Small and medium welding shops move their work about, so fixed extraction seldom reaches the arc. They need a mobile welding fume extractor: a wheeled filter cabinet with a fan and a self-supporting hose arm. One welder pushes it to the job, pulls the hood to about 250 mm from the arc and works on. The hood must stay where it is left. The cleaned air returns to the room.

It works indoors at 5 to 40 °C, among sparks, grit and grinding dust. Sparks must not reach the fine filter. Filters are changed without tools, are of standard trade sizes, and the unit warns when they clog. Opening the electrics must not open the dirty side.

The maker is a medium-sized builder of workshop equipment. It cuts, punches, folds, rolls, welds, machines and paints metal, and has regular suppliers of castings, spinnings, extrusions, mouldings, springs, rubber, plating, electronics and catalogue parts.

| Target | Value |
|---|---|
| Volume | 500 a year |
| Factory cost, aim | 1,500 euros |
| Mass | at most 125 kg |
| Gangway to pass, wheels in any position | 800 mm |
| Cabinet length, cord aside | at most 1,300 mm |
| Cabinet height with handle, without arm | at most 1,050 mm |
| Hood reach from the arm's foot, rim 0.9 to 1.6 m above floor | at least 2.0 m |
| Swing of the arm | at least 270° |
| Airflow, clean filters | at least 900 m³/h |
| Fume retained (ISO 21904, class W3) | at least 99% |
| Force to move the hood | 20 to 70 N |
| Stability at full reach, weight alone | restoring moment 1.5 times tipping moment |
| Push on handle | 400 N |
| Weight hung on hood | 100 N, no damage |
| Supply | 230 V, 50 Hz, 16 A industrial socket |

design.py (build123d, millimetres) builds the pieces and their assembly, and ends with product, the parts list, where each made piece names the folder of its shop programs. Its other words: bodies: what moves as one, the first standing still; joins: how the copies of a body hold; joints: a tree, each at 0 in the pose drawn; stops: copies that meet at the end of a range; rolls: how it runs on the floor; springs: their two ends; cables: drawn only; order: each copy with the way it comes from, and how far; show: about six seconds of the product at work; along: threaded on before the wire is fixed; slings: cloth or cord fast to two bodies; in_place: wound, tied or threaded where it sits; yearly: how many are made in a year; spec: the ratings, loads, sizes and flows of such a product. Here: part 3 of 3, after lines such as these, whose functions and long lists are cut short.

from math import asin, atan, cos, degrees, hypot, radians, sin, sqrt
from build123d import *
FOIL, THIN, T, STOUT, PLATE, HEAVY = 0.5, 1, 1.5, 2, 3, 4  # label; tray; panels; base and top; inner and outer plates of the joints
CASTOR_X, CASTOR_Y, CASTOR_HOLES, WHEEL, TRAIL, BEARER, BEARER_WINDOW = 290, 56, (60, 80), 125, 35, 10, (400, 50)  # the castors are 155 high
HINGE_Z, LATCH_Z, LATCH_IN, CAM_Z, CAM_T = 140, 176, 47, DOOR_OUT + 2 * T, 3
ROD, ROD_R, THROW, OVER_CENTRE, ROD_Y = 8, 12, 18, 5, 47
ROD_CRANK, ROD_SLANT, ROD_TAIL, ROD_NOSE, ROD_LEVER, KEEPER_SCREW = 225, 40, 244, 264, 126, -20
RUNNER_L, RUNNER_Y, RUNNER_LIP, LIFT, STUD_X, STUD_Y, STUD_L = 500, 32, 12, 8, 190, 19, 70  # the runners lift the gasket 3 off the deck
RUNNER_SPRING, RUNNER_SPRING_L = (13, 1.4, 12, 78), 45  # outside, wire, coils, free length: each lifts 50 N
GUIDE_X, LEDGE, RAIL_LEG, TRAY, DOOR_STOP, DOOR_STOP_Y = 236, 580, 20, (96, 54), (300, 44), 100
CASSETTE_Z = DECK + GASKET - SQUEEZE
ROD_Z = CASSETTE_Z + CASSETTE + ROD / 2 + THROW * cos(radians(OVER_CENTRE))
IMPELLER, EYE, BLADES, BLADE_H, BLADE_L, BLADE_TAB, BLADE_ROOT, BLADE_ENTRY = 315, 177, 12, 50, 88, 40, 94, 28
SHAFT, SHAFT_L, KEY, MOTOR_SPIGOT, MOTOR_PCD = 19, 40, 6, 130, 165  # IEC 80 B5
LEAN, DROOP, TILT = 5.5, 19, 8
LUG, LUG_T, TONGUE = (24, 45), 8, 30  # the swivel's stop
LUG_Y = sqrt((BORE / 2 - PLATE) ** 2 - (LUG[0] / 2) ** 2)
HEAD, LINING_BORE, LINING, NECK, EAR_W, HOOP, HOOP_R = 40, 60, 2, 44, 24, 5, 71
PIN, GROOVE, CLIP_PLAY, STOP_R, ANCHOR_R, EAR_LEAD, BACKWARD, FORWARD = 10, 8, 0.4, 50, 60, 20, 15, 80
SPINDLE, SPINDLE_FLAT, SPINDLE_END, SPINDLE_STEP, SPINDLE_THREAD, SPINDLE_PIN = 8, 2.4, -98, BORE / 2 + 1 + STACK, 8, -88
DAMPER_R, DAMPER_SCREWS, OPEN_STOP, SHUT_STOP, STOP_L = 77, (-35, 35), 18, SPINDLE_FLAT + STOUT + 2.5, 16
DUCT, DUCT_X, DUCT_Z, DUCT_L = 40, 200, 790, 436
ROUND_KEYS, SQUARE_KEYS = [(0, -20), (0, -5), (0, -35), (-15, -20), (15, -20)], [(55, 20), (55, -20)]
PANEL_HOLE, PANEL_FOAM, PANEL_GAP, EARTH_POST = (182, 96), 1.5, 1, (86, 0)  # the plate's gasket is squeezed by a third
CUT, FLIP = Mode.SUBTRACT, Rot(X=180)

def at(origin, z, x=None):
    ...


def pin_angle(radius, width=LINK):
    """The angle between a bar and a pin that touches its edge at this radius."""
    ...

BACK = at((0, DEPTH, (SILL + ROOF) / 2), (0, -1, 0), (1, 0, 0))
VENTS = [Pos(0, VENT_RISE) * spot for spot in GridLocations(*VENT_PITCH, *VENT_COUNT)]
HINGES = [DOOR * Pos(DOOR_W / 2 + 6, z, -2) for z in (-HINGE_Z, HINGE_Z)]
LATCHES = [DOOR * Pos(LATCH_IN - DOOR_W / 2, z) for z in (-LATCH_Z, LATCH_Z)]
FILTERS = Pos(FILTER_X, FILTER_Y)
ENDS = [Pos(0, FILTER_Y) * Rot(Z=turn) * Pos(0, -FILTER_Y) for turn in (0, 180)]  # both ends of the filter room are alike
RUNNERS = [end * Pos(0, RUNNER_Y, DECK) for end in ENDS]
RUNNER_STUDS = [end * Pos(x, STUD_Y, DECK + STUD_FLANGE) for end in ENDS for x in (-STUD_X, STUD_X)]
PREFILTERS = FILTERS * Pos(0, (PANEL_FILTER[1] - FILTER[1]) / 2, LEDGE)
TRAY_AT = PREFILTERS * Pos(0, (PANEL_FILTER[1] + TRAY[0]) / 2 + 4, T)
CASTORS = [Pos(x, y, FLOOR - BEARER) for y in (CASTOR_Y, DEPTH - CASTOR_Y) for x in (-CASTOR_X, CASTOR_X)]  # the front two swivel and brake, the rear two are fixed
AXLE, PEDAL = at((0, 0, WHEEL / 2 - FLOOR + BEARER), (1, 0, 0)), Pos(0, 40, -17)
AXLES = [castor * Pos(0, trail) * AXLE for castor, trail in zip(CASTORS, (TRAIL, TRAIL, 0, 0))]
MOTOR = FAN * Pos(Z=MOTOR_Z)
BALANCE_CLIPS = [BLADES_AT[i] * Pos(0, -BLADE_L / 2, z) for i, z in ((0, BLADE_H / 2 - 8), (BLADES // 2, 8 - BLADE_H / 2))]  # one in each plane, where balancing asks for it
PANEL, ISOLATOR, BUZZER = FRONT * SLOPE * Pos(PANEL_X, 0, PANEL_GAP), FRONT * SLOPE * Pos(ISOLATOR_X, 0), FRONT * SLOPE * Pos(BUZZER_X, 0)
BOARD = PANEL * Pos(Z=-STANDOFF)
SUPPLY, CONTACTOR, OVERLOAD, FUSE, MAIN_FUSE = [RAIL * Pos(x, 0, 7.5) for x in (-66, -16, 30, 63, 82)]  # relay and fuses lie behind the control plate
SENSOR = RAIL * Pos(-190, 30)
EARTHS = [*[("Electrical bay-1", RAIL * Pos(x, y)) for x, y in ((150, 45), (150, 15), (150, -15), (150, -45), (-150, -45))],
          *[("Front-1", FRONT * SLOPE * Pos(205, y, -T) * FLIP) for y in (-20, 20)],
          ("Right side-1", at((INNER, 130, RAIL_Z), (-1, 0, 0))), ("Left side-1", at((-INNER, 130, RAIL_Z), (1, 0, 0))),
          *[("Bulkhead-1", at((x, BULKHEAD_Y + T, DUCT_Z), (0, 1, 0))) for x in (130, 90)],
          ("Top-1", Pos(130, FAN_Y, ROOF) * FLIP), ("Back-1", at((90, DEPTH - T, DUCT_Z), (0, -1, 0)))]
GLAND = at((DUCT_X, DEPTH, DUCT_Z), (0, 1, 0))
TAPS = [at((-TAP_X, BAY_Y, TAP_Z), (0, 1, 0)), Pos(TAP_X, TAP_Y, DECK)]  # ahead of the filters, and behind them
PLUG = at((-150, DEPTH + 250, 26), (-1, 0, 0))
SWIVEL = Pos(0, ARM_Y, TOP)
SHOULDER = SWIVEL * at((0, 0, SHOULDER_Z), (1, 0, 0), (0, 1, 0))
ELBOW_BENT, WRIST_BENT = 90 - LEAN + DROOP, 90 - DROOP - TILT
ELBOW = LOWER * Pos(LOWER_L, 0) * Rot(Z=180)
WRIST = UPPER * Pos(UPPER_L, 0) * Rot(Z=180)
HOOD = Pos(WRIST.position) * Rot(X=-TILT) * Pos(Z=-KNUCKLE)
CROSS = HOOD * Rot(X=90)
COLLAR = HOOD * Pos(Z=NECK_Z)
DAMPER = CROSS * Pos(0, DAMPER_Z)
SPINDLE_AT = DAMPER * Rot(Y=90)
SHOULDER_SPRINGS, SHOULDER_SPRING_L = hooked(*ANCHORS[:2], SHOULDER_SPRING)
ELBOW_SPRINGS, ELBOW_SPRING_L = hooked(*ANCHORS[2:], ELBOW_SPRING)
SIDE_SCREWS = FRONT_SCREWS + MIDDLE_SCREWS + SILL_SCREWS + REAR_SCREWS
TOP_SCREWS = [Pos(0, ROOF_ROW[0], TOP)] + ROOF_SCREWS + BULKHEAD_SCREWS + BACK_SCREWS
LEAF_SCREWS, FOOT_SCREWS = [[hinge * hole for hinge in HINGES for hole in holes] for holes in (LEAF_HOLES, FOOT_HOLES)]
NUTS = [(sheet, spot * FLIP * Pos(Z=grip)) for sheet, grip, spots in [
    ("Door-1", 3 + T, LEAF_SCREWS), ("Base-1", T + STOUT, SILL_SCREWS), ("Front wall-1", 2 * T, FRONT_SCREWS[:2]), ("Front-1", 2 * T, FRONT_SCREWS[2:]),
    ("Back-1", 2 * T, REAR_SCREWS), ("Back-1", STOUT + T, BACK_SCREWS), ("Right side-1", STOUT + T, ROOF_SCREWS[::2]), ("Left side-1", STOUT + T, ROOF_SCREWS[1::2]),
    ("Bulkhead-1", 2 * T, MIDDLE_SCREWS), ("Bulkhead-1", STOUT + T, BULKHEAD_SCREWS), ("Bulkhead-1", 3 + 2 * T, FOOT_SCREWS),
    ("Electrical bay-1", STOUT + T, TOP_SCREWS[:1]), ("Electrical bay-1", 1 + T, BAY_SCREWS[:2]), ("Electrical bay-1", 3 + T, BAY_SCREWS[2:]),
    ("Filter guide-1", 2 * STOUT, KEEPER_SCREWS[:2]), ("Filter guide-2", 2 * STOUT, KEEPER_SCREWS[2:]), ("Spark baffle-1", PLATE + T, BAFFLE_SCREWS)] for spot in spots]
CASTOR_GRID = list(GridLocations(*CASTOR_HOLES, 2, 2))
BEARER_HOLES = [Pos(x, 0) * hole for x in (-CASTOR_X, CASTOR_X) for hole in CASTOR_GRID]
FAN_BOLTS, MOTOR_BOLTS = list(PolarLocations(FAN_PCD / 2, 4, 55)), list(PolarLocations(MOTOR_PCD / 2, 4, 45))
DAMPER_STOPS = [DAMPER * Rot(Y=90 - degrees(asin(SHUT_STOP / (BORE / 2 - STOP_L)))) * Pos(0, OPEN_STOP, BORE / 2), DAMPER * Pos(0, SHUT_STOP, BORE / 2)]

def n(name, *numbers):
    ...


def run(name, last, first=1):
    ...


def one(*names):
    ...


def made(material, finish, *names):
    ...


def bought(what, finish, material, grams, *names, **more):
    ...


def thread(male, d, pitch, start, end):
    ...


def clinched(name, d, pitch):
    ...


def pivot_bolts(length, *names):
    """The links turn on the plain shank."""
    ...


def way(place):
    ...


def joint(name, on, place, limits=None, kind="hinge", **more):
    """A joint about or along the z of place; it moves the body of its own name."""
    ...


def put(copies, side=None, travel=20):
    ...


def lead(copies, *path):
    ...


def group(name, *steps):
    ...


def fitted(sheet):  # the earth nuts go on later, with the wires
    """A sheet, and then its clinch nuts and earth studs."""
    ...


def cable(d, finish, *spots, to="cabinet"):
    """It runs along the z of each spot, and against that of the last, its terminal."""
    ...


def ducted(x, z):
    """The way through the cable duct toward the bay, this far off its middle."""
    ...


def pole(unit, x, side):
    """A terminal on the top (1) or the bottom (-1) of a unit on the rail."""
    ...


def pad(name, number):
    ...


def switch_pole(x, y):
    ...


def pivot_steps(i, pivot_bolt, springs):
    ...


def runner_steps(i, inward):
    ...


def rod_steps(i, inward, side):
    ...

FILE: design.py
RIGHT, LEFT, BEHIND, AHEAD, ABOVE, BELOW = (1, 0, 0), (-1, 0, 0), (0, 1, 0), (0, -1, 0), (0, 0, 1), (0, 0, -1)
OUT = (-560, 0, 0)  # of the filter room, on the door's side
BLACK, GREY, ZINC, LIVE, NEUTRAL, EARTH = "black paint", "#8e908c paint", "zinc steel", "brown plastic", "blue plastic", "green plastic"
HOSE = ["Hose at shoulder", "Hose on lower link", "Hose at elbow", "Hose on upper link", "Hose at wrist"]
KEYS = dict(zip(("enter key", "up key", "down key", "left key", "right key", "start key", "stop key"), run("Round key", 5) + run("Square key", 2)))
CASTOR, FIXED_CASTOR = "swivel castor with brake 125 mm, 100 kg", "fixed castor 125 mm, 100 kg"
HINGE, LATCH = "offset door hinge 50 mm", "quarter-turn latch M22 with wing knob"
MOTOR_UNIT = "induction motor 230 V 1100 W 2850 rpm, IEC 80 B5, with capacitor and key"

MAIN_FILTER, OPERATOR, KEY_UNIT = "filter cassette H13 490 x 592 x 292 with foam gasket and pull strap", "rotary operator with detent, red and yellow, 67 mm", "tactile switch 6 x 6 with cap, 12 V 50 mA"
DOOR_OPEN = {"latch 1": 90, "latch 2": 90, "door": 120}
LEVER_UP = 90 + OVER_CENTRE + degrees(asin((LEDGE - T - ROD / 2 - ROD_Z) / ROD_LEVER))
UNCLAMPED = {**DOOR_OPEN, "clamp 1": 95, "clamp 2": 95}
SWING = 180 - degrees(atan(LUG[0] / 2 / (LUG_Y - LUG_T)) + asin(TONGUE / 2 / hypot(LUG[0] / 2, LUG_Y - LUG_T)))
RAISED, LOWERED = -BACKWARD - LEAN, FORWARD - LEAN
STRETCHED, FOLDED = [angle - EAR_LEAD - ELBOW_BENT for angle in (pin_angle(STOP_R, NECK), 180 - pin_angle(STOP_R, EAR_W))]
CORD_WAY, LEAD_WAY, TUBE_WAY = ducted(0, 8), ducted(-8, -4), ducted(8, -6)
CORD_END, MOTOR_END = CORD_WAY[1] * Pos(Z=10), LEAD_WAY[1] * Pos(Z=10)
STUDS = [spot * Pos(Z=10) for _, spot in EARTHS]

pieces = {
    **made("steel DC01", BLACK, "Base", "Deck", "Bulkhead", "Right side", "Left side", "Back", "Top", "Door", "Inlet cone", "Scroll"),
    **made("steel DC01", BLACK, "Front wall", "Electrical bay", "Filter guide", "Shelf", "Filter rail", "Filter stop"),
    **made("steel DC01", GREY, "Front"),
    **made("mild steel S235", BLACK, "Castor bearer", "Doubler", "Door frame", "Scroll lid", "Motor plate", "Swivel flange", "Retaining ring", "Handle tube", "Cable duct", "Hose hoop"),
    **made("mild steel S235", ZINC, "Hub", "Impeller disc", "Blade", "Impeller shroud"),
    **made("structural steel S355", BLACK, "Spigot", "Swivel lug", "Post", "Elbow cheek"),
    **made("structural steel S355", ZINC, "Clamp rod", "Inner cheek", "Tail cheek"),
    **made("galvanised steel DX51D", ZINC, "Runner", "Keeper", "Spark baffle", "Dust tray"),
    **made("alloy steel 42CrMo4", ZINC, "Link anchor", "Tail anchor", "Shoulder stop"),
    **made("free-cutting steel 11SMnPb30", ZINC, "Damper spindle"),
    **made("spring steel", "blackened steel", "Shoulder spring", "Elbow spring", "Runner spring"),
    **made("aluminium 6061-T6", "aluminium", "Lower link", "Upper link", "Knuckle"),
    **made("aluminium 5052-H32", "aluminium", "Damper disc", "Rating plate"),
    **made("aluminium 5052-H32", BLACK, "Hood collar", "Hood flare", "Yoke"),
    **made("aluminium 5052-H32", "white paint", "Control plate"),
    **made("acetal (POM)", "black plastic", "Slip ring", "Slip washer"),
    **made("phenolic laminate", "#6b4226 plastic", "Friction ring", "Wrist friction disc", "Cross friction disc"),
    **made("PA6-GF30", "black plastic", "Handle elbow"),
    **made("foam", "dark grey plastic", "Acoustic pad", "Panel gasket"),
    **made("PET", "clear", "Keypad foil"),
    **made("PC", "clear", "Display pane"),
    **made("FR4", "green plastic", "Control board"),
    **{name: {"bought": size, "finish": ZINC} for size, *names in [
        ("ISO7380 M5x10", "Side screw", "Top screw", "Keeper screw"), ("ISO7380 M5x12", "Hinge screw", "Bay screw", "Baffle screw"), ("ISO7380 M5x16", "Cover screw", "Damper stop"),
        ("ISO7045 M3x10", "Panel screw"), ("ISO7045 M3x6", "Earth screw"), ("ISO4017 M6x16", "Fan bolt"), ("ISO4017 M10x30", "Motor bolt"),
        ("ISO4017 M6x35", "Upper cheek bolt"), ("ISO4017 M6x45", "Lower cheek bolt"), ("ISO4017 M8x50", "Neck bolt"),
        # these are set with threadlocker
        ("ISO7045 M3x6", "Damper screw", "Board screw"), ("ISO4017 M5x8", "Latch screw"), ("ISO4017 M6x16", "Hub screw"),
        ("ISO4017 M8x12", "Castor bolt"), ("ISO4017 M8x20", "Handle bolt"), ("DIN1587 M6", "Dome nut"),
        # lock nuts and washer
        ("ISO7040 M5", "Stop nut"), ("ISO7040 M6", "Ring nut", "Cheek nut", "Earth nut"), ("ISO7040 M8", "Neck nut", "Runner nut"), ("ISO7040 M10", "Motor nut", "Pivot nut"),
        ("ISO7089 M6", "Damper washer")] for name in names},
    "Clip": {"bought": "DIN6799 8"}, "Handle insert": {"bought": "INSERT M8x12"}, "Cone rivet": {"bought": "RIVET 4x3"},
    "Ring screw": {"bought": "ISO7380 M6x30", "finish": "blackened steel"},
    **pivot_bolts(70, "Shoulder bolt"), **pivot_bolts(60, "Elbow bolt", "Wrist bolt"),
    **clinched("Clinch nut", 5, 0.8), **clinched("Panel nut", 3, 0.5), **clinched("Fan nut", 6, 1),
    **bought("closed-end rivet nut M5, flange 10 x 1", ZINC, "steel", 3.5, "Rivet nut", set=True, threads=[thread(False, 5, 0.8, (0, 0, -6), (0, 0, -16))]),
    **bought("disc spring DIN 2093 28 x 10.2 x 1.25, free height 2.05, 1800 N", "blackened steel", "spring steel", 5, "Disc spring", "Elbow disc spring", "Wrist disc spring"),
    **bought("spacer 14 x 10.2 x 15", "aluminium", "aluminium 6061-T6", 3, "Post spacer"),
    **bought("spacer 14 x 10.2 x 24", "aluminium", "aluminium 6061-T6", 5, "Link spacer"),
    **bought("clip-on balance weight, 0.5 to 5 g", ZINC, "spring steel", 1.5, "Balance clip"),
    **bought("stack of four disc springs DIN 2093 16 x 8.2 x 0.4, free height 3.6, 140 N", "blackened steel", "spring steel", 1.8, "Damper spring", "Rod spring"),
    **bought("spring pin ISO 8752 3 x 14", "blackened steel", "spring steel", 0.5, "Knob pin"),
    **bought("shaft end washer 30 x 6.4 x 3", ZINC, "steel", 16, "Hub washer"),
    **bought("large washer ISO 7093 24 x 8.4 x 2", ZINC, "steel", 6, "Handle washer"),
    **bought(CASTOR, ZINC, "steel", 250, "Castor plate", "Castor fork"),
    **bought(CASTOR, ZINC, "steel", 60, "Castor brake"),
    **bought(CASTOR, "black rubber", "rubber", 400, "Castor wheel"),
    **bought(FIXED_CASTOR, ZINC, "steel", 400, "Fixed castor"),
    **bought(FIXED_CASTOR, "black rubber", "rubber", 400, "Rear wheel"),
    **bought(HINGE, BLACK, "zinc", 40, "Hinge foot", "Hinge leaf"),
    **bought(LATCH, BLACK, "zinc", 35, "Latch housing", threads=[thread(True, 22, 1.5, (0, 0, 0), (0, 0, 18))]),
    **bought(LATCH, BLACK, "zinc", 40, "Latch knob", threads=[thread(False, 5, 0.8, (0, 0, CAM_Z + CAM_T), (0, 0, CAM_Z + CAM_T - 12))]),
    **bought("latch cam 35 mm, square 8", ZINC, "steel", 18, "Latch cam"),
    **bought("lock nut M22 x 1.5", ZINC, "steel", 10, "Latch nut", "Buzzer nut", threads=[thread(False, 22, 1.5, (0, 0, 0), (0, 0, 5))]),
    **bought("lock nut M20 x 1.5", "nickel", "brass", 8, "Gland nut", threads=[thread(False, 20, 1.5, (0, 0, 0), (0, 0, 5))]),
    **bought("cable gland M20 x 1.5", "black plastic", "PA6", 12, "Gland", threads=[thread(True, 20, 1.5, (0, 0, 0), (0, 0, -9))]),
    **bought("sealing grommet 6 x 9.5", "black rubber", "rubber EPDM", 0.5, "Grommet"),
    **bought(MAIN_FILTER, ZINC, "steel", 8000, "Main filter"),
    **bought(MAIN_FILTER, "black rubber", "foam", 30, "Filter gasket"),
    **bought("panel filter G4 490 x 490 x 48, in a steel frame", ZINC, "steel", 1100, "Prefilter"),
    **bought("aluminium mesh filter 490 x 490 x 10", "aluminium", "aluminium", 500, "Spark mesh"),
    **bought("self-adhesive silicone foam strip 12 x 5, UL 94 V-0", "black rubber", "foam", 30, "Door seal"),
    **bought("self-adhesive silicone foam strip 12 x 5, UL 94 V-0", "black rubber", "foam", 9, "Door pad"),
    **bought("fire-rated duct sealant", "black rubber", "silicone", 130, "Sealant"),
    **bought("push-in end bush for 40 mm conduit", "black plastic", "PA6 V0", 5, "Duct bush"),
    **bought("push-on retaining clip 8 mm", "blackened steel", "spring steel", 0.5, "Rod clip"),
    **bought(MOTOR_UNIT, "#3d5a80 paint", "aluminium", 10500, "Motor"),
    **bought(MOTOR_UNIT, "steel", "steel", 240, "Motor shaft", threads=[thread(False, 6, 1, (0, 0, -SHAFT_L), (0, 0, 16 - SHAFT_L))]),
    **bought("suction hose 160 mm, PVC-coated fabric on a wire helix", "black plastic", "fabric", 380, *HOSE, flexible=True),
    **bought("worm-drive hose clamp 150-170 mm", "stainless steel", "stainless steel 304", 35, "Hose clamp"),
    **bought("rubber band for 160 mm duct", "#2b2b2a rubber", "rubber EPDM", 90, "Cuff"),
    **bought("flanged nylon bush 8 x 10 x 4", "black plastic", "PA6", 1, "Bush"),
    **bought("wing knob 38 mm, bore 8", "black plastic", "PA6", 6, "Damper knob"),
    **bought("aluminium weld bush M3 x 12", "aluminium", "aluminium 5052-H32", 1, "Standoff", threads=[thread(False, 3, 0.5, (0, 0, 0), (0, 0, 8))]),
    **bought("weld stud M6 x 15 with large flange", "copper", "mild steel S235", 4, "Earth stud", threads=[thread(True, 6, 1, (0, 0, 0), (0, 0, -15))]),
    **bought("weld stud M8 x 70 with large flange, part-threaded", "copper", "mild steel S235", 26, "Runner stud", threads=[thread(True, 8, 1.25, (0, 0, -STUD_L), (0, 0, 18 - STUD_L))]),
    **bought("LCD module 16 x 2, 5 V 0.1 W", "#1c2438 plastic", "FR4", 30, "Display"),
    **bought(KEY_UNIT, "#4a4a4a plastic", "PA6", 1, "Key switch", "Round key", "Square key"),
    **bought(OPERATOR, "#f2b62a plastic", "PA6 V0", 40, "Isolator plate", threads=[thread(True, 22, 1, (0, 0, 0), (0, 0, -12))]),
    **bought(OPERATOR, "#b01820 plastic", "PA6 V0", 20, "Isolator knob"),
    **bought("panel buzzer 22 mm, 24 V DC, IP65", "black plastic", "PA6 V0", 20, "Buzzer", threads=[thread(True, 22, 1.5, (0, 0, 0), (0, 0, -24))]),
    **bought("isolator switch, two poles, 230 V 20 A", "grey plastic", "PA6 V0", 110, "Isolator switch", threads=[thread(False, 22, 1, (0, 0, 0), (0, 0, -12))]),
    **bought("DIN rail TH 35 x 7.5, 240 long", ZINC, "steel", 85, "DIN rail"),
    **bought("clip-on fuse holder with motor fuse 230 V 10 A aM", "white plastic", "PA6 V0", 50, "Main fuse"),
    **bought("clip-on fuse holder with fuse 230 V 1 A", "white plastic", "PA6 V0", 50, "Control fuse"),
    **bought("clip-on transformer power supply 230 V to 24 V DC 12 W", "grey plastic", "PC V0", 400, "Power supply"),
    **bought("clip-on contactor 230 V 12 A, coil 24 V DC 3 W, with auxiliary contact", "grey plastic", "PA6 V0", 300, "Contactor"),
    **bought("clip-on thermal overload relay, single-phase, self-resetting, 230 V 5.5-8 A", "grey plastic", "PA6 V0", 170, "Overload relay"),
    **bought("differential pressure switch 24 V, set to 800 Pa", "grey plastic", "PC", 110, "Pressure switch"),  # it warns when the flow has fallen to about 850 m3/h
    **bought("plug IEC 60309 230 V 16 A", "blue plastic", "PA6", 120, "Plug"),
}
pieces["Post anchor"] = pieces["Link anchor"]
pieces["Keypad foil"]["flexible"] = True
pieces["Castor bearer"]["threads"] = [thread(False, 8, 1.25, p.position, p.position + (0, 0, BEARER)) for p in BEARER_HOLES]
pieces["Damper spindle"]["threads"] = [thread(True, 6, 1, (SPINDLE_STEP, 0, 0), (SPINDLE_STEP + SPINDLE_THREAD, 0, 0)),
                                       *[thread(False, 3, 0.5, (x, 0, SPINDLE_FLAT), (x, 0, -SPINDLE / 2)) for x in DAMPER_SCREWS]]

product = {
    "name": "Mobile welding fume extractor",
    "yearly": 500,
    "pieces": pieces,
    "bodies": {
        "cabinet": ["Base-1"],
        **{f"{body} {i}": n(name, i) for i in (1, 2) for body, name in (
            ("castor", "Castor fork"), ("front wheel", "Castor wheel"), ("rear wheel", "Rear wheel"), ("brake", "Castor brake"))},
        "door": one("Door", "Door seal", "Door pad", "Filter stop") + run("Hinge leaf", 2) + run("Hinge screw", 4) + run("Clinch nut", 4) + run("Latch housing", 2) + run("Latch nut", 2),
        **{f"latch {i}": [f"Latch knob-{i}", f"Latch cam-{i}", f"Latch screw-{i}"] for i in (1, 2)},
        **{f"clamp {i}": n("Clamp rod", i) + n("Rod clip", 2 * i - 1, 2 * i) for i in (1, 2)},
        **{f"runner {i}": n("Runner", i) for i in (1, 2)},
        "prefilters": one("Prefilter", "Spark mesh"),
        "tray": one("Dust tray"),
        "cassette": one("Main filter", "Filter gasket"),
        "fan": one("Motor shaft", "Hub", "Impeller disc", "Impeller shroud", "Hub washer", "Hub screw") + run("Blade", BLADES) + run("Balance clip", 2),
        "swivel": one("Spigot", "Swivel flange", "Swivel lug", "Shoulder bolt", "Pivot nut", "Post anchor", "Shoulder stop", HOSE[0], "Hose clamp", "Cuff")
        + [copy for name in ("Post", "Hose hoop", "Friction ring", "Disc spring", "Post spacer") for copy in run(name, 2)] + n("Clip", 1, 2, 9, 10),
        "shoulder": one("Lower link", "Elbow bolt", *HOSE[1:3]) + n("Friction ring", 3, 4) + n("Hose hoop", 3, 4) + n("Pivot nut", 2) + run("Clip", 6, 3) + run("Link spacer", 4)
        + [copy for name in ("Inner cheek", "Elbow cheek", "Elbow disc spring", "Lower cheek bolt", "Cheek nut", "Neck bolt", "Neck nut", "Link anchor", "Shoulder spring", "Elbow spring") for copy in run(name, 2)],
        "elbow": one("Upper link", "Tail anchor", HOSE[3]) + run("Tail cheek", 2) + run("Upper cheek bolt", 2) + n("Cheek nut", 3, 4) + n("Clip", 7, 8),
        "wrist": ["Knuckle-1"] + run("Wrist bolt", 2) + n("Pivot nut", 3, 4) + run("Wrist disc spring", 4) + run("Wrist friction disc", 2) + run("Cross friction disc", 2),
        "hood": one("Yoke", "Hood collar", "Hood flare", "Damper spring", HOSE[4]) + run("Damper stop", 2) + run("Stop nut", 2) + run("Bush", 2) + ["Hose clamp-2", "Cuff-2"],
        "damper": one("Damper spindle", "Damper disc", "Damper washer", "Dome nut", "Damper knob", "Knob pin") + run("Damper screw", 2),
        "isolator": ["Isolator knob-1"],
        **{name: [cap] for name, cap in KEYS.items()},
    },
    "joins": [[a, b, how] for how, a, others in [
        ("weld", "Base-1", ["Deck-1", *run("Castor bearer", 2)]),  # MIG stitches, as throughout the carcass
        ("weld", "Deck-1", one("Front wall", "Bulkhead", "Scroll") + run("Filter guide", 2) + run("Runner stud", 4)),
        ("weld", "Front wall-1", one("Filter guide", "Shelf", "Electrical bay")),
        ("weld", "Bulkhead-1", ["Filter guide-2", "Shelf-1"]),
        ("weld", "Shelf-1", run("Filter guide", 2) + run("Filter rail", 3)),
        ("weld", "Cable duct-1", one("Electrical bay", "Bulkhead")),  # all round
        ("weld", "Scroll-1", ["Scroll lid-1"]),
        ("weld", "Left side-1", ["Door frame-1"]),
        ("weld", "Top-1", ["Doubler-1"]),  # spot welds
        ("weld", "Door-1", ["Filter stop-1"]),  # spot welds
        ("weld", "Impeller disc-1", ["Hub-1", *run("Blade", BLADES)]),  # TIG, the blades at their tabs from outside
        ("weld", "Impeller shroud-1", run("Blade", BLADES)),
        *[("weld", plate, n("Hose hoop", i)) for i, plate in enumerate(run("Post", 2) + run("Elbow cheek", 2), 1)],
        ("weld", "Spigot-1", one("Swivel flange", "Swivel lug") + run("Post", 2)),
        ("weld", "Hood collar-1", one("Hood flare", "Yoke")),
        ("weld", "Control plate-1", run("Standoff", 7)),  # stud welds
        *[("weld", f"{a}-1", one(b)) for a, b in zip(HOSE, HOSE[1:])],
        *[("weld", sheet, n("Earth stud", i)) for i, (sheet, _) in enumerate(EARTHS, 1)],
        *[("press", sheet, n("Clinch nut", i)) for i, (sheet, _) in enumerate(NUTS, 1)],  # the sheet flows into each nut's knurl and groove
        *[("stake", f"Rivet nut-{i}", [sheet]) for i, sheet in enumerate(["Deck-1"] * 4 + ["Front wall-1"] * 3, 1)],
        ("press", "Cable duct-1", run("Duct bush", 2)),
        ("press", "Front-1", run("Panel nut", 4)),
        ("press", "Scroll lid-1", run("Fan nut", 4)),
        *[("press", f"Handle insert-{i}", n("Handle elbow", i)) for i in (1, 2)],  # the knurled inserts are melted in
        ("press", "Knob pin-1", ["Damper spindle-1"]),
        *[("press", f"Cuff-{i}", [seat]) for i, seat in enumerate(one("Spigot", "Hood collar"), 1)],  # the cuffs are stretched on
        ("clamp", f"{HOSE[0]}-1", ["Hose clamp-1", "Spigot-1"]),
        ("clamp", f"{HOSE[4]}-1", ["Hose clamp-2", "Hood collar-1"]),
        *[("clamp", f"Clamp rod-{i}", n("Rod clip", 2 * i - 1, 2 * i)) for i in (1, 2)],
        ("clamp", "DIN rail-1", one("Main fuse", "Control fuse", "Power supply", "Contactor", "Overload relay")),  # each snaps on with its own spring clip
        ("rests", "Spark mesh-1", ["Prefilter-1"]),
        *[("clamp", f"Balance clip-{i}", n("Blade", blade)) for i, blade in ((1, 1), (2, BLADES // 2 + 1))],
        ("glue", "Front-1", ["Rating plate-1"]),
        ("glue", "Sealant-1", one("Base", "Deck", "Front wall", "Bulkhead", "Shelf", "Electrical bay", "Right side", "Left side", "Top")),
        ("glue", "Keypad foil-1", one("Control plate", "Display pane")),
        ("glue", "Knuckle-1", run("Wrist friction disc", 2) + run("Cross friction disc", 2)),
        ("glue", "Door-1", one("Door seal", "Door pad")),
        ("glue", "Right side-1", ["Acoustic pad-1"]),
        ("glue", "Left side-1", ["Acoustic pad-2"]),
        ("glue", "Handle tube-1", run("Handle elbow", 2)),
        *[("glue", plate, n("Friction ring", i)) for i, plate in enumerate(run("Post", 2) + run("Elbow cheek", 2), 1)],
        ("solder", "Control board-1", ["Display-1", *run("Key switch", 7)]),
    ] for b in others],

    "joints": [
        joint("swivel", "cabinet", SWIVEL, [-SWING, SWING]),
        joint("shoulder", "swivel", SHOULDER, [RAISED, LOWERED], holds_by=["Friction ring-1", "Inner cheek-1"], after={"elbow": -60}),  # or the hood meets the floor
        joint("elbow", "shoulder", ELBOW, [STRETCHED, FOLDED], holds_by=["Friction ring-3", "Tail cheek-1"]),
        joint("wrist", "elbow", WRIST, [-90 - WRIST_BENT, 90 - WRIST_BENT], holds_by=["Wrist friction disc-1", "Upper link-1"]),
        joint("hood", "wrist", CROSS, [-45, 45], holds_by=["Cross friction disc-1", "Yoke-1"]),
        joint("damper", "hood", SPINDLE_AT, [-90, 0], holds_by=["Damper spring-1", "Damper washer-1"]),
        joint("fan", "cabinet", MOTOR * FLIP),
        joint("isolator", "cabinet", ISOLATOR * FLIP, [0, 90], holds_by=one("Isolator plate", "Isolator knob")),
        *[joint(name, "cabinet", BOARD * Pos(spot) * FLIP, [0, 0.3], "slide") for name, spot in zip(KEYS, ROUND_KEYS + SQUARE_KEYS)],
        joint("door", "cabinet", HINGES[0] * Rot(X=90), [0, 180], after={"latch 1": 90, "latch 2": 90}),
        *[joint(f"latch {i}", "door", latch, [0, 90], holds_by=[f"Latch housing-{i}", f"Latch knob-{i}"]) for i, latch in ((1, LATCHES[0] * FLIP), (2, LATCHES[1]))],
        *[joint(f"clamp {i}", "cabinet", end * at((0, ROD_Y, ROD_Z), RIGHT), [0, LEVER_UP], after=DOOR_OPEN, holds_by=[f"Clamp rod-{i}", "Main filter-1"]) for i, end in enumerate(ENDS, 1)],
        joint("runner 1", "cabinet", RUNNERS[0] * Pos(0, STUD_Y - RUNNER_Y, RUNNER_SPRING_L), [0, LIFT], "slide", after=UNCLAMPED),
        joint("runner 2", "cabinet", RUNNERS[1] * Pos(0, STUD_Y - RUNNER_Y, RUNNER_SPRING_L), [0, LIFT], "slide", after={**UNCLAMPED, "runner 1": LIFT}),
        joint("cassette", "runner 1", FILTERS * at((0, 0, CASSETTE_Z), LEFT), [0, 540], "slide", comes_out=True, after={**UNCLAMPED, "runner 1": LIFT, "runner 2": LIFT}),
        *[joint(name, "cabinet", place * at((0, 0, RAIL_LEG / 2), LEFT), [0, 540], "slide", comes_out=True, after=DOOR_OPEN) for name, place in (("prefilters", PREFILTERS), ("tray", TRAY_AT))],
        *[joint(f"castor {i}", "cabinet", castor) for i, castor in enumerate(CASTORS[:2], 1)],
        *[joint(f"front wheel {i}", f"castor {i}", axle) for i, axle in enumerate(AXLES[:2], 1)],
        *[joint(f"rear wheel {i}", "cabinet", axle) for i, axle in enumerate(AXLES[2:], 1)],
        *[joint(f"brake {i}", f"castor {i}", castor * PEDAL * Rot(Y=-90), [0, 14], holds_by=[f"Castor brake-{i}", f"Castor fork-{i}"]) for i, castor in enumerate(CASTORS[:2], 1)],
    ],
    "stops": [{"joint": name, "at": angle, "between": pair} for name, angles, *pair in [
        ("swivel", [-SWING, SWING], "Swivel lug-1", "Doubler-1"),
        ("shoulder", [RAISED], "Inner cheek-1", "Post anchor-1"), ("shoulder", [LOWERED], "Inner cheek-1", "Shoulder stop-1"),
        ("elbow", [STRETCHED, FOLDED], "Tail anchor-1", "Elbow cheek-1"),
        ("wrist", [-90 - WRIST_BENT, 90 - WRIST_BENT], "Knuckle-1", "Upper link-1"), ("hood", [-45, 45], "Yoke-1", "Knuckle-1"),
        ("damper", [0], "Damper disc-1", "Damper stop-1"), ("damper", [-90], "Damper disc-1", "Damper stop-2"),
        *[stop for i in (1, 2) for stop in ((f"clamp {i}", [0], f"Clamp rod-{i}", "Door frame-1"), (f"clamp {i}", [LEVER_UP], f"Clamp rod-{i}", "Shelf-1"),
                                            (f"runner {i}", [0], f"Runner-{i}", "Deck-1"), (f"runner {i}", [LIFT], f"Runner-{i}", f"Runner nut-{2 * i}"))]] for angle in angles],
    "slings": [[f"{HOSE[0]}-1", "swivel", "shoulder"], [f"{HOSE[2]}-1", "shoulder", "elbow"], [f"{HOSE[4]}-1", "elbow", "hood"]],  # the hose bends at each joint
    "springs": [{"copy": f"{name}-{i}", "from": [start, spot.position], "to": [end, (spot * Pos(Z=length)).position]} for name, start, ends, spots, length in (
        ("Shoulder spring", "swivel", ["shoulder"] * 2, SHOULDER_SPRINGS, SHOULDER_SPRING_L), ("Elbow spring", "shoulder", ["elbow"] * 2, ELBOW_SPRINGS, ELBOW_SPRING_L),
        ("Runner spring", "cabinet", ["runner 1"] * 2 + ["runner 2"] * 2, RUNNER_STUDS, RUNNER_SPRING_L)) for i, (spot, end) in enumerate(zip(spots, ends), 1)],
    "rolls": {"along": BEHIND, "wheels": [[f"{end} wheel {i}", f"{name} wheel-{i}"] for end, name in (("front", "Castor"), ("rear", "Rear")) for i in (1, 2)]},
    "cables": [
        # mains: plug and isolator; the cord is 5 m of H07RN-F 3 G 1.5, and each wire to the front has 400 of slack
        cable(9, "black rubber", PLUG * FLIP, at((20, 1260, 200), ABOVE), at((170, 1200, 680), ABOVE), *[GLAND * Pos(Z=z) * FLIP for z in (35, 26, -9)], *CORD_WAY, CORD_END * FLIP),
        cable(3, LIVE, CORD_END, at((0, 140, 742), LEFT), switch_pole(12, 12)),
        cable(3, NEUTRAL, CORD_END, at((0, 140, 736), LEFT), switch_pole(-12, 12)),
        # earth: the welded carcass is the bus, and each wire has a stud of its own; a strap bridges the hinge
        cable(3, EARTH, CORD_END, STUDS[0]),
        cable(3, EARTH, MOTOR_END, STUDS[1]),
        *[cable(3, EARTH, STUDS[a], STUDS[b]) for a, b in ((2, 5), (3, 7), (4, 8), (9, 11), (10, 12))],
        cable(3, EARTH, STUDS[6], BOARD * Pos(EARTH_POST) * FLIP * Pos(Z=2)),
        cable(3, EARTH, FOOT_SCREWS[1], HINGES[0] * at((0, 15, -35), LEFT), LEAF_SCREWS[1], to="door"),
        # power: fuse, contactor, overload relay, motor
        cable(3, LIVE, switch_pole(12, -12), at((0, 145, 815), RIGHT), pole(MAIN_FUSE, 0, 1)),
        cable(3, LIVE, pole(MAIN_FUSE, 0, -1), at((25, 200, 690), LEFT), pole(CONTACTOR, -16, -1)),
        cable(3, NEUTRAL, switch_pole(-12, -12), at((-60, 176, 685), RIGHT), pole(CONTACTOR, -8, -1)),
        cable(3, LIVE, pole(CONTACTOR, -16, 1), pole(OVERLOAD, -16, 1)),
        cable(3, NEUTRAL, pole(CONTACTOR, -8, 1), pole(OVERLOAD, -8, 1)),
        cable(3, LIVE, pole(OVERLOAD, -16, -1), at((110, 185, 688), RIGHT), MOTOR_END),
        cable(3, NEUTRAL, pole(OVERLOAD, -8, -1), at((110, 190, 692), RIGHT), MOTOR_END),
        cable(9, "black rubber", MOTOR * at((105, 0, 165), ABOVE), *LEAD_WAY, MOTOR_END * FLIP),
        # control: fuse, 24 V supply, board, coil through the overload relay's contact, running contact, pressure switch
        cable(2, LIVE, pole(MAIN_FUSE, 0, -1), pole(FUSE, 0, -1)),
        cable(2, LIVE, pole(FUSE, 0, 1), pole(SUPPLY, -18, 1)),
        cable(2, NEUTRAL, pole(CONTACTOR, -8, -1), pole(SUPPLY, 18, -1)),
        *[cable(1.5, f"{colour} plastic", a, b) for colour, a, b in [
            ("red", pole(SUPPLY, 10, 1), pad("supply", 1)), ("black", pole(SUPPLY, 18, 1), pad("supply", 2)),
            ("red", pad("coil", 1), pole(OVERLOAD, 16, 1)), ("red", pole(OVERLOAD, 16, -1), pole(CONTACTOR, 16, -1)), ("black", pole(CONTACTOR, 16, 1), pad("coil", 2)),
            ("white", pole(CONTACTOR, 0, 1), pad("running", 1)), ("white", pole(CONTACTOR, 8, 1), pad("running", 2)),
            ("white", SENSOR * Pos(-5, 15, 45), pad("filter", 1)), ("white", SENSOR * Pos(5, 15, 45), pad("filter", 2)),
            ("red", pad("buzzer", 1), BUZZER * Pos(5, 0, -24) * FLIP), ("black", pad("buzzer", 2), BUZZER * Pos(-5, 0, -24) * FLIP)]],
        cable(6, "clear plastic", SENSOR * at((-10, -39, 20), AHEAD), TAPS[0] * Pos(Z=-5), TAPS[0] * FLIP),
        cable(6, "clear plastic", SENSOR * at((10, -39, 20), AHEAD), at((0, 140, 684), RIGHT), *[spot * FLIP for spot in TUBE_WAY[::-1]], TAPS[1] * Pos(Z=400) * FLIP, TAPS[1] * Pos(Z=-T)),
    ],
    "order": [
        # the carcass is welded, and coated as one
        *fitted("Base-1"), put(run("Castor bearer", 2), BELOW),
        group("deck", put("Deck-1"), put("Inlet cone-1", ABOVE), put(run("Cone rivet", 4) + run("Runner stud", 4), ABOVE)), put("@deck", ABOVE, 40), put("Scroll-1", ABOVE, 70),
        group("lid", put("Scroll lid-1"), put(run("Fan nut", 4), BELOW)), put("@lid", ABOVE),
        *[group(name, *fitted(sheet)) for name, sheet in (
            ("guide 1", "Filter guide-1"), ("guide 2", "Filter guide-2"), ("bulkhead", "Bulkhead-1"), ("wall", "Front wall-1"), ("bay", "Electrical bay-1"))],
        put("@guide 1", ABOVE, 80), put("@guide 2", ABOVE, 80), put("Shelf-1", ABOVE), put(run("Filter rail", 3), ABOVE),
        put("@bulkhead", ABOVE, 360), put("@wall", AHEAD, 40), put("@bay", ABOVE), put("Cable duct-1", BEHIND, DUCT_L + 10),
        put(n("Rivet nut", 1, 3), RIGHT), put(n("Rivet nut", 2, 4), LEFT), put(run("Rivet nut", 7, 5), AHEAD),
        *[put([f"Castor {part}-{i}" for part in ("plate", "fork", "wheel", "brake")], BELOW) for i in (1, 2)],
        *[put([f"Fixed castor-{i}", f"Rear wheel-{i}"], BELOW) for i in (1, 2)],
        *[lead(n("Castor bolt", *[i + 1 for i in range(16) if s * CASTOR_GRID[i % 4].position.X > 0]), (0, 0, -17), (15 * s, 0, 0), (0, 0, -150)) for s in (1, -1)],
        # the rods are drawn clamped, so the cassette is listed before them; in the shop it goes in last, under the raised rods
        *runner_steps(1, BEHIND), *runner_steps(2, AHEAD), lead(one("Main filter", "Filter gasket"), (0, 0, LIFT), OUT), *rod_steps(1, BEHIND, RIGHT), *rod_steps(2, AHEAD, LEFT),
        put(one("Duct bush", "Grommet"), BEHIND), put("Duct bush-2", AHEAD), put("Grommet-2", ABOVE),
        group("impeller", put("Impeller disc-1"), put("Hub-1", ABOVE, 30), put(run("Blade", BLADES), BELOW), put("Impeller shroud-1", BELOW),
              # welded and plated, it is balanced in two planes, to ISO 21940 G 6.3
              *[lead(f"Balance clip-{i}", spot.y_axis.direction * -15, -spot.x_axis.direction * 30, (0, 0, -70)) for i, spot in enumerate(BALANCE_CLIPS, 1)]),
        group("fan", put("Motor plate-1"), put(one("Motor", "Motor shaft"), ABOVE, 50), put(run("Motor bolt", 4), BELOW, 35),
              *[lead(f"Motor nut-{i}", (0, 0, 17), spot.position * 2) for i, spot in enumerate(MOTOR_BOLTS, 1)],
              put("@impeller", BELOW, 50), put("Hub washer-1", BELOW, 40), put("Hub screw-1", BELOW, 50)),
        lead("@fan", (0, 0, 100), (0, 20, 0), (0, 0, 500)), put(run("Fan bolt", 4), ABOVE),
        group("rail", put("DIN rail-1"), *[put(unit, LEFT, 240) for unit in one("Main fuse", "Control fuse", "Overload relay", "Contactor", "Power supply")]),
        put("@rail", AHEAD, 240), put("Pressure switch-1", AHEAD, 240), put(run("Bay screw", 4), AHEAD, 240),
        # sides and top are bedded on the wet sealant
        {"put": ["Sealant-1"], "in_place": "poured"},
        group("left side", *fitted("Left side-1"), put("Door frame-1", LEFT), put("Acoustic pad-2", RIGHT)), put("@left side", LEFT, 40),
        group("right side", *fitted("Right side-1"), put("Acoustic pad-1", LEFT)), put("@right side", RIGHT, 40),
        group("back", *fitted("Back-1"), put("Gland-1", BEHIND), put("Gland nut-1", AHEAD)), put("@back", BEHIND, 40),
        *[put(n("Side screw", i) + run("Side screw", len(SIDE_SCREWS), 6 + i)[::2] + n("Cover screw", 2 + i), side) for i, side in ((1, RIGHT), (2, LEFT))],
        group("post", put("Swivel flange-1"), put("Spigot-1", ABOVE), put(run("Post", 2), ABOVE, 110), put("Swivel lug-1", BELOW, 50),
              put("Hose hoop-1", RIGHT, 60), put("Hose hoop-2", LEFT, 60), put(run("Friction ring", 2), ABOVE, 120)),
        group("baffle", *fitted("Spark baffle-1")),
        group("top", put("Top-1"), put("Doubler-1", BELOW), *fitted("Top-1")[1:],
              put("Slip ring-1", ABOVE), put("@post", ABOVE, 30), put("Slip washer-1", ABOVE, 270), put("Retaining ring-1", ABOVE, 270),
              put(run("Ring screw", 6), ABOVE, 35), put(run("Ring nut", 6), BELOW), put("@baffle", BELOW, 40), put(run("Baffle screw", 3), AHEAD)),
        put("@top", ABOVE, 220), put(run("Top screw", len(TOP_SCREWS)), ABOVE),
        group("handle", put("Handle tube-1"), put("Handle elbow-1", LEFT, 30), put("Handle elbow-2", RIGHT, 30), put(run("Handle insert", 2), BELOW)),
        put("@handle", ABOVE), *[lead(run(name, 2), (0, 0, -25), (0, -200, 0)) for name in ("Handle washer", "Handle bolt")],
        group("board", put("Control board-1"), put("Display-1", way(PANEL)), *[put([f"Key switch-{i}", cap], way(PANEL)) for i, cap in enumerate(KEYS.values(), 1)]),
        group("panel", put("Control plate-1"), put(run("Standoff", 7), -way(PANEL)), put("Keypad foil-1", way(PANEL)), put("Display pane-1", -way(PANEL)),
              put("@board", -way(PANEL)), put(run("Board screw", 6) + one("Earth screw"), -way(PANEL))),
        group("front", *fitted("Front-1"), put(run("Panel nut", 4), -way(PANEL)), put("Rating plate-1", AHEAD), put(one("Isolator plate", "Isolator knob"), way(PANEL), 30),
              put("Isolator switch-1", -way(PANEL), 30), put("Buzzer-1", way(PANEL), 30), put("Buzzer nut-1", -way(PANEL), 30), put("Panel gasket-1", way(PANEL)), put("@panel", way(PANEL), 40), put(run("Panel screw", 4), way(PANEL))),
        put("@front", AHEAD, 200), put(run("Cover screw", 7, 5), AHEAD), *[put(n("Side screw", 2 + i, 4 + i) + n("Cover screw", i), side) for i, side in ((1, RIGHT), (2, LEFT))],
        *[put(name, LEFT, 540) for name in one("Prefilter", "Spark mesh", "Dust tray")],
        group("door", *fitted("Door-1"), put("Filter stop-1", RIGHT), put("Door seal-1", RIGHT, 50), put("Door pad-1", RIGHT),
              *[put([f"Hinge leaf-{i}", f"Hinge foot-{i}"], LEFT, 30) for i in (1, 2)], put(run("Hinge screw", 4), LEFT),
              *[put([f"Latch housing-{i}", f"Latch knob-{i}"], LEFT, 30) for i in (1, 2)], *[put(run(name, 2), RIGHT, 30) for name in ("Latch nut", "Latch cam", "Latch screw")]),
        lead("@door", (0, 18, 0), (-60, 0, 0)), put(run("Hinge screw", 8, 5), LEFT),
        # the arm
        *[group(f"cheek {i}", put(f"Elbow cheek-{i}"), put(f"Hose hoop-{2 + i}", side)) for i, side in ((1, RIGHT), (2, LEFT))],
        group("lower link", put("Lower link-1"), put("Inner cheek-1", RIGHT), put("Inner cheek-2", LEFT), put("@cheek 1", RIGHT), put("@cheek 2", LEFT),
              put(run("Lower cheek bolt", 2) + run("Neck bolt", 2), RIGHT, 55), put(run("Cheek nut", 2) + run("Neck nut", 2), LEFT), put(n("Friction ring", 3, 4), BEHIND, 90)),
        put("Hose clamp-1", ABOVE, 230), put("@lower link", ABOVE, 120), *pivot_steps(1, "Shoulder bolt-1", n("Disc spring", 1, 2)),
        group("upper link", put("Upper link-1"), put("Tail cheek-1", RIGHT), put("Tail cheek-2", LEFT), put(run("Upper cheek bolt", 2), RIGHT, 50), put(n("Cheek nut", 3, 4), LEFT)),
        put("@upper link", ABOVE, 120), *pivot_steps(2, "Elbow bolt-1", n("Elbow disc spring", 1, 2)),
        group("knuckle", put("Knuckle-1"), put(run("Wrist friction disc", 2), way(HOOD), 50), put(run("Cross friction disc", 2), -way(HOOD), 50)),
        put("@knuckle", -way(HOOD), 50), *pivot_steps(3, "Wrist bolt-1", n("Wrist disc spring", 1, 2)),
        put(one("Post anchor", "Tail anchor", "Shoulder stop") + run("Link anchor", 2), RIGHT, 80),
        put(one("Post spacer") + n("Link spacer", 1, 3), RIGHT, 40), put(["Post spacer-2"] + n("Link spacer", 2, 4), LEFT, 40), put(run("Clip", 10), BEHIND, 14),
        put(one("Shoulder spring", "Elbow spring"), LEFT), put(["Shoulder spring-2", "Elbow spring-2"], RIGHT),  # hooked on with the arm raised and stretched
        group("hood", put("Hood flare-1"), put("Hood collar-1", way(HOOD)), put("Yoke-1", way(HOOD), 60), put("Bush-1", RIGHT), put("Bush-2", LEFT), put("Damper spindle-1", LEFT, 190),
              {"put": ["Damper disc-1"], "path": [way(DAMPER) * 2, way(HOOD) * -220]}, put(run("Damper screw", 2), way(DAMPER), 8),
              put("Damper knob-1", LEFT), put("Knob pin-1", way(DAMPER)), put("Damper spring-1", RIGHT), put("Damper washer-1", RIGHT), put("Dome nut-1", RIGHT),
              put("Stop nut-1", way(DAMPER) + LEFT), put("Stop nut-2", -way(DAMPER)), *[put(f"Damper stop-{i}", way(spot)) for i, spot in enumerate(DAMPER_STOPS, 1)],
              put("Hose clamp-2", way(HOOD), 70)),
        put("@hood", -way(HOOD), 50), *pivot_steps(4, "Wrist bolt-2", n("Wrist disc spring", 3, 4)),
        {"put": one(*HOSE), "in_place": "threaded"},  # hose and cuffs go on before the hood, and are pushed back while it is bolted on
        {"put": run("Cuff", 2), "in_place": "threaded"},
        put("Plug-1", ABOVE),
    ],
    "show": [
        {"move": {"roll": -250}, "seconds": 1},
        {"move": {"isolator": 90}, "seconds": 0.5},
        {"move": {"start key": 0.3}, "seconds": 0.2},
        {"move": {"start key": 0, "fan": 1080, "swivel": -35, "shoulder": 22, "elbow": -10, "wrist": -22}, "seconds": 1.8},
        {"move": {"fan": 1440, "hood": 15, "damper": -90}, "seconds": 0.6},
        {"move": {"fan": 2520, "hood": 0, "damper": 0, "swivel": 60}, "seconds": 2},
    ],
    "spec": {
        "volts": 230, "watts": 1100,
        "loads": [{"on": "Handle tube-1", "newtons": 400, "way": BEHIND}, {"on": "Hood flare-1", "newtons": 100, "way": BELOW}],
        "flows": [{"of": "air", "in": (COLLAR * Pos(35, 35, 160)).position, "out": (BACK * VENTS[0] * Pos(Z=20)).position, "open": {"damper": 0}}],
    },
}
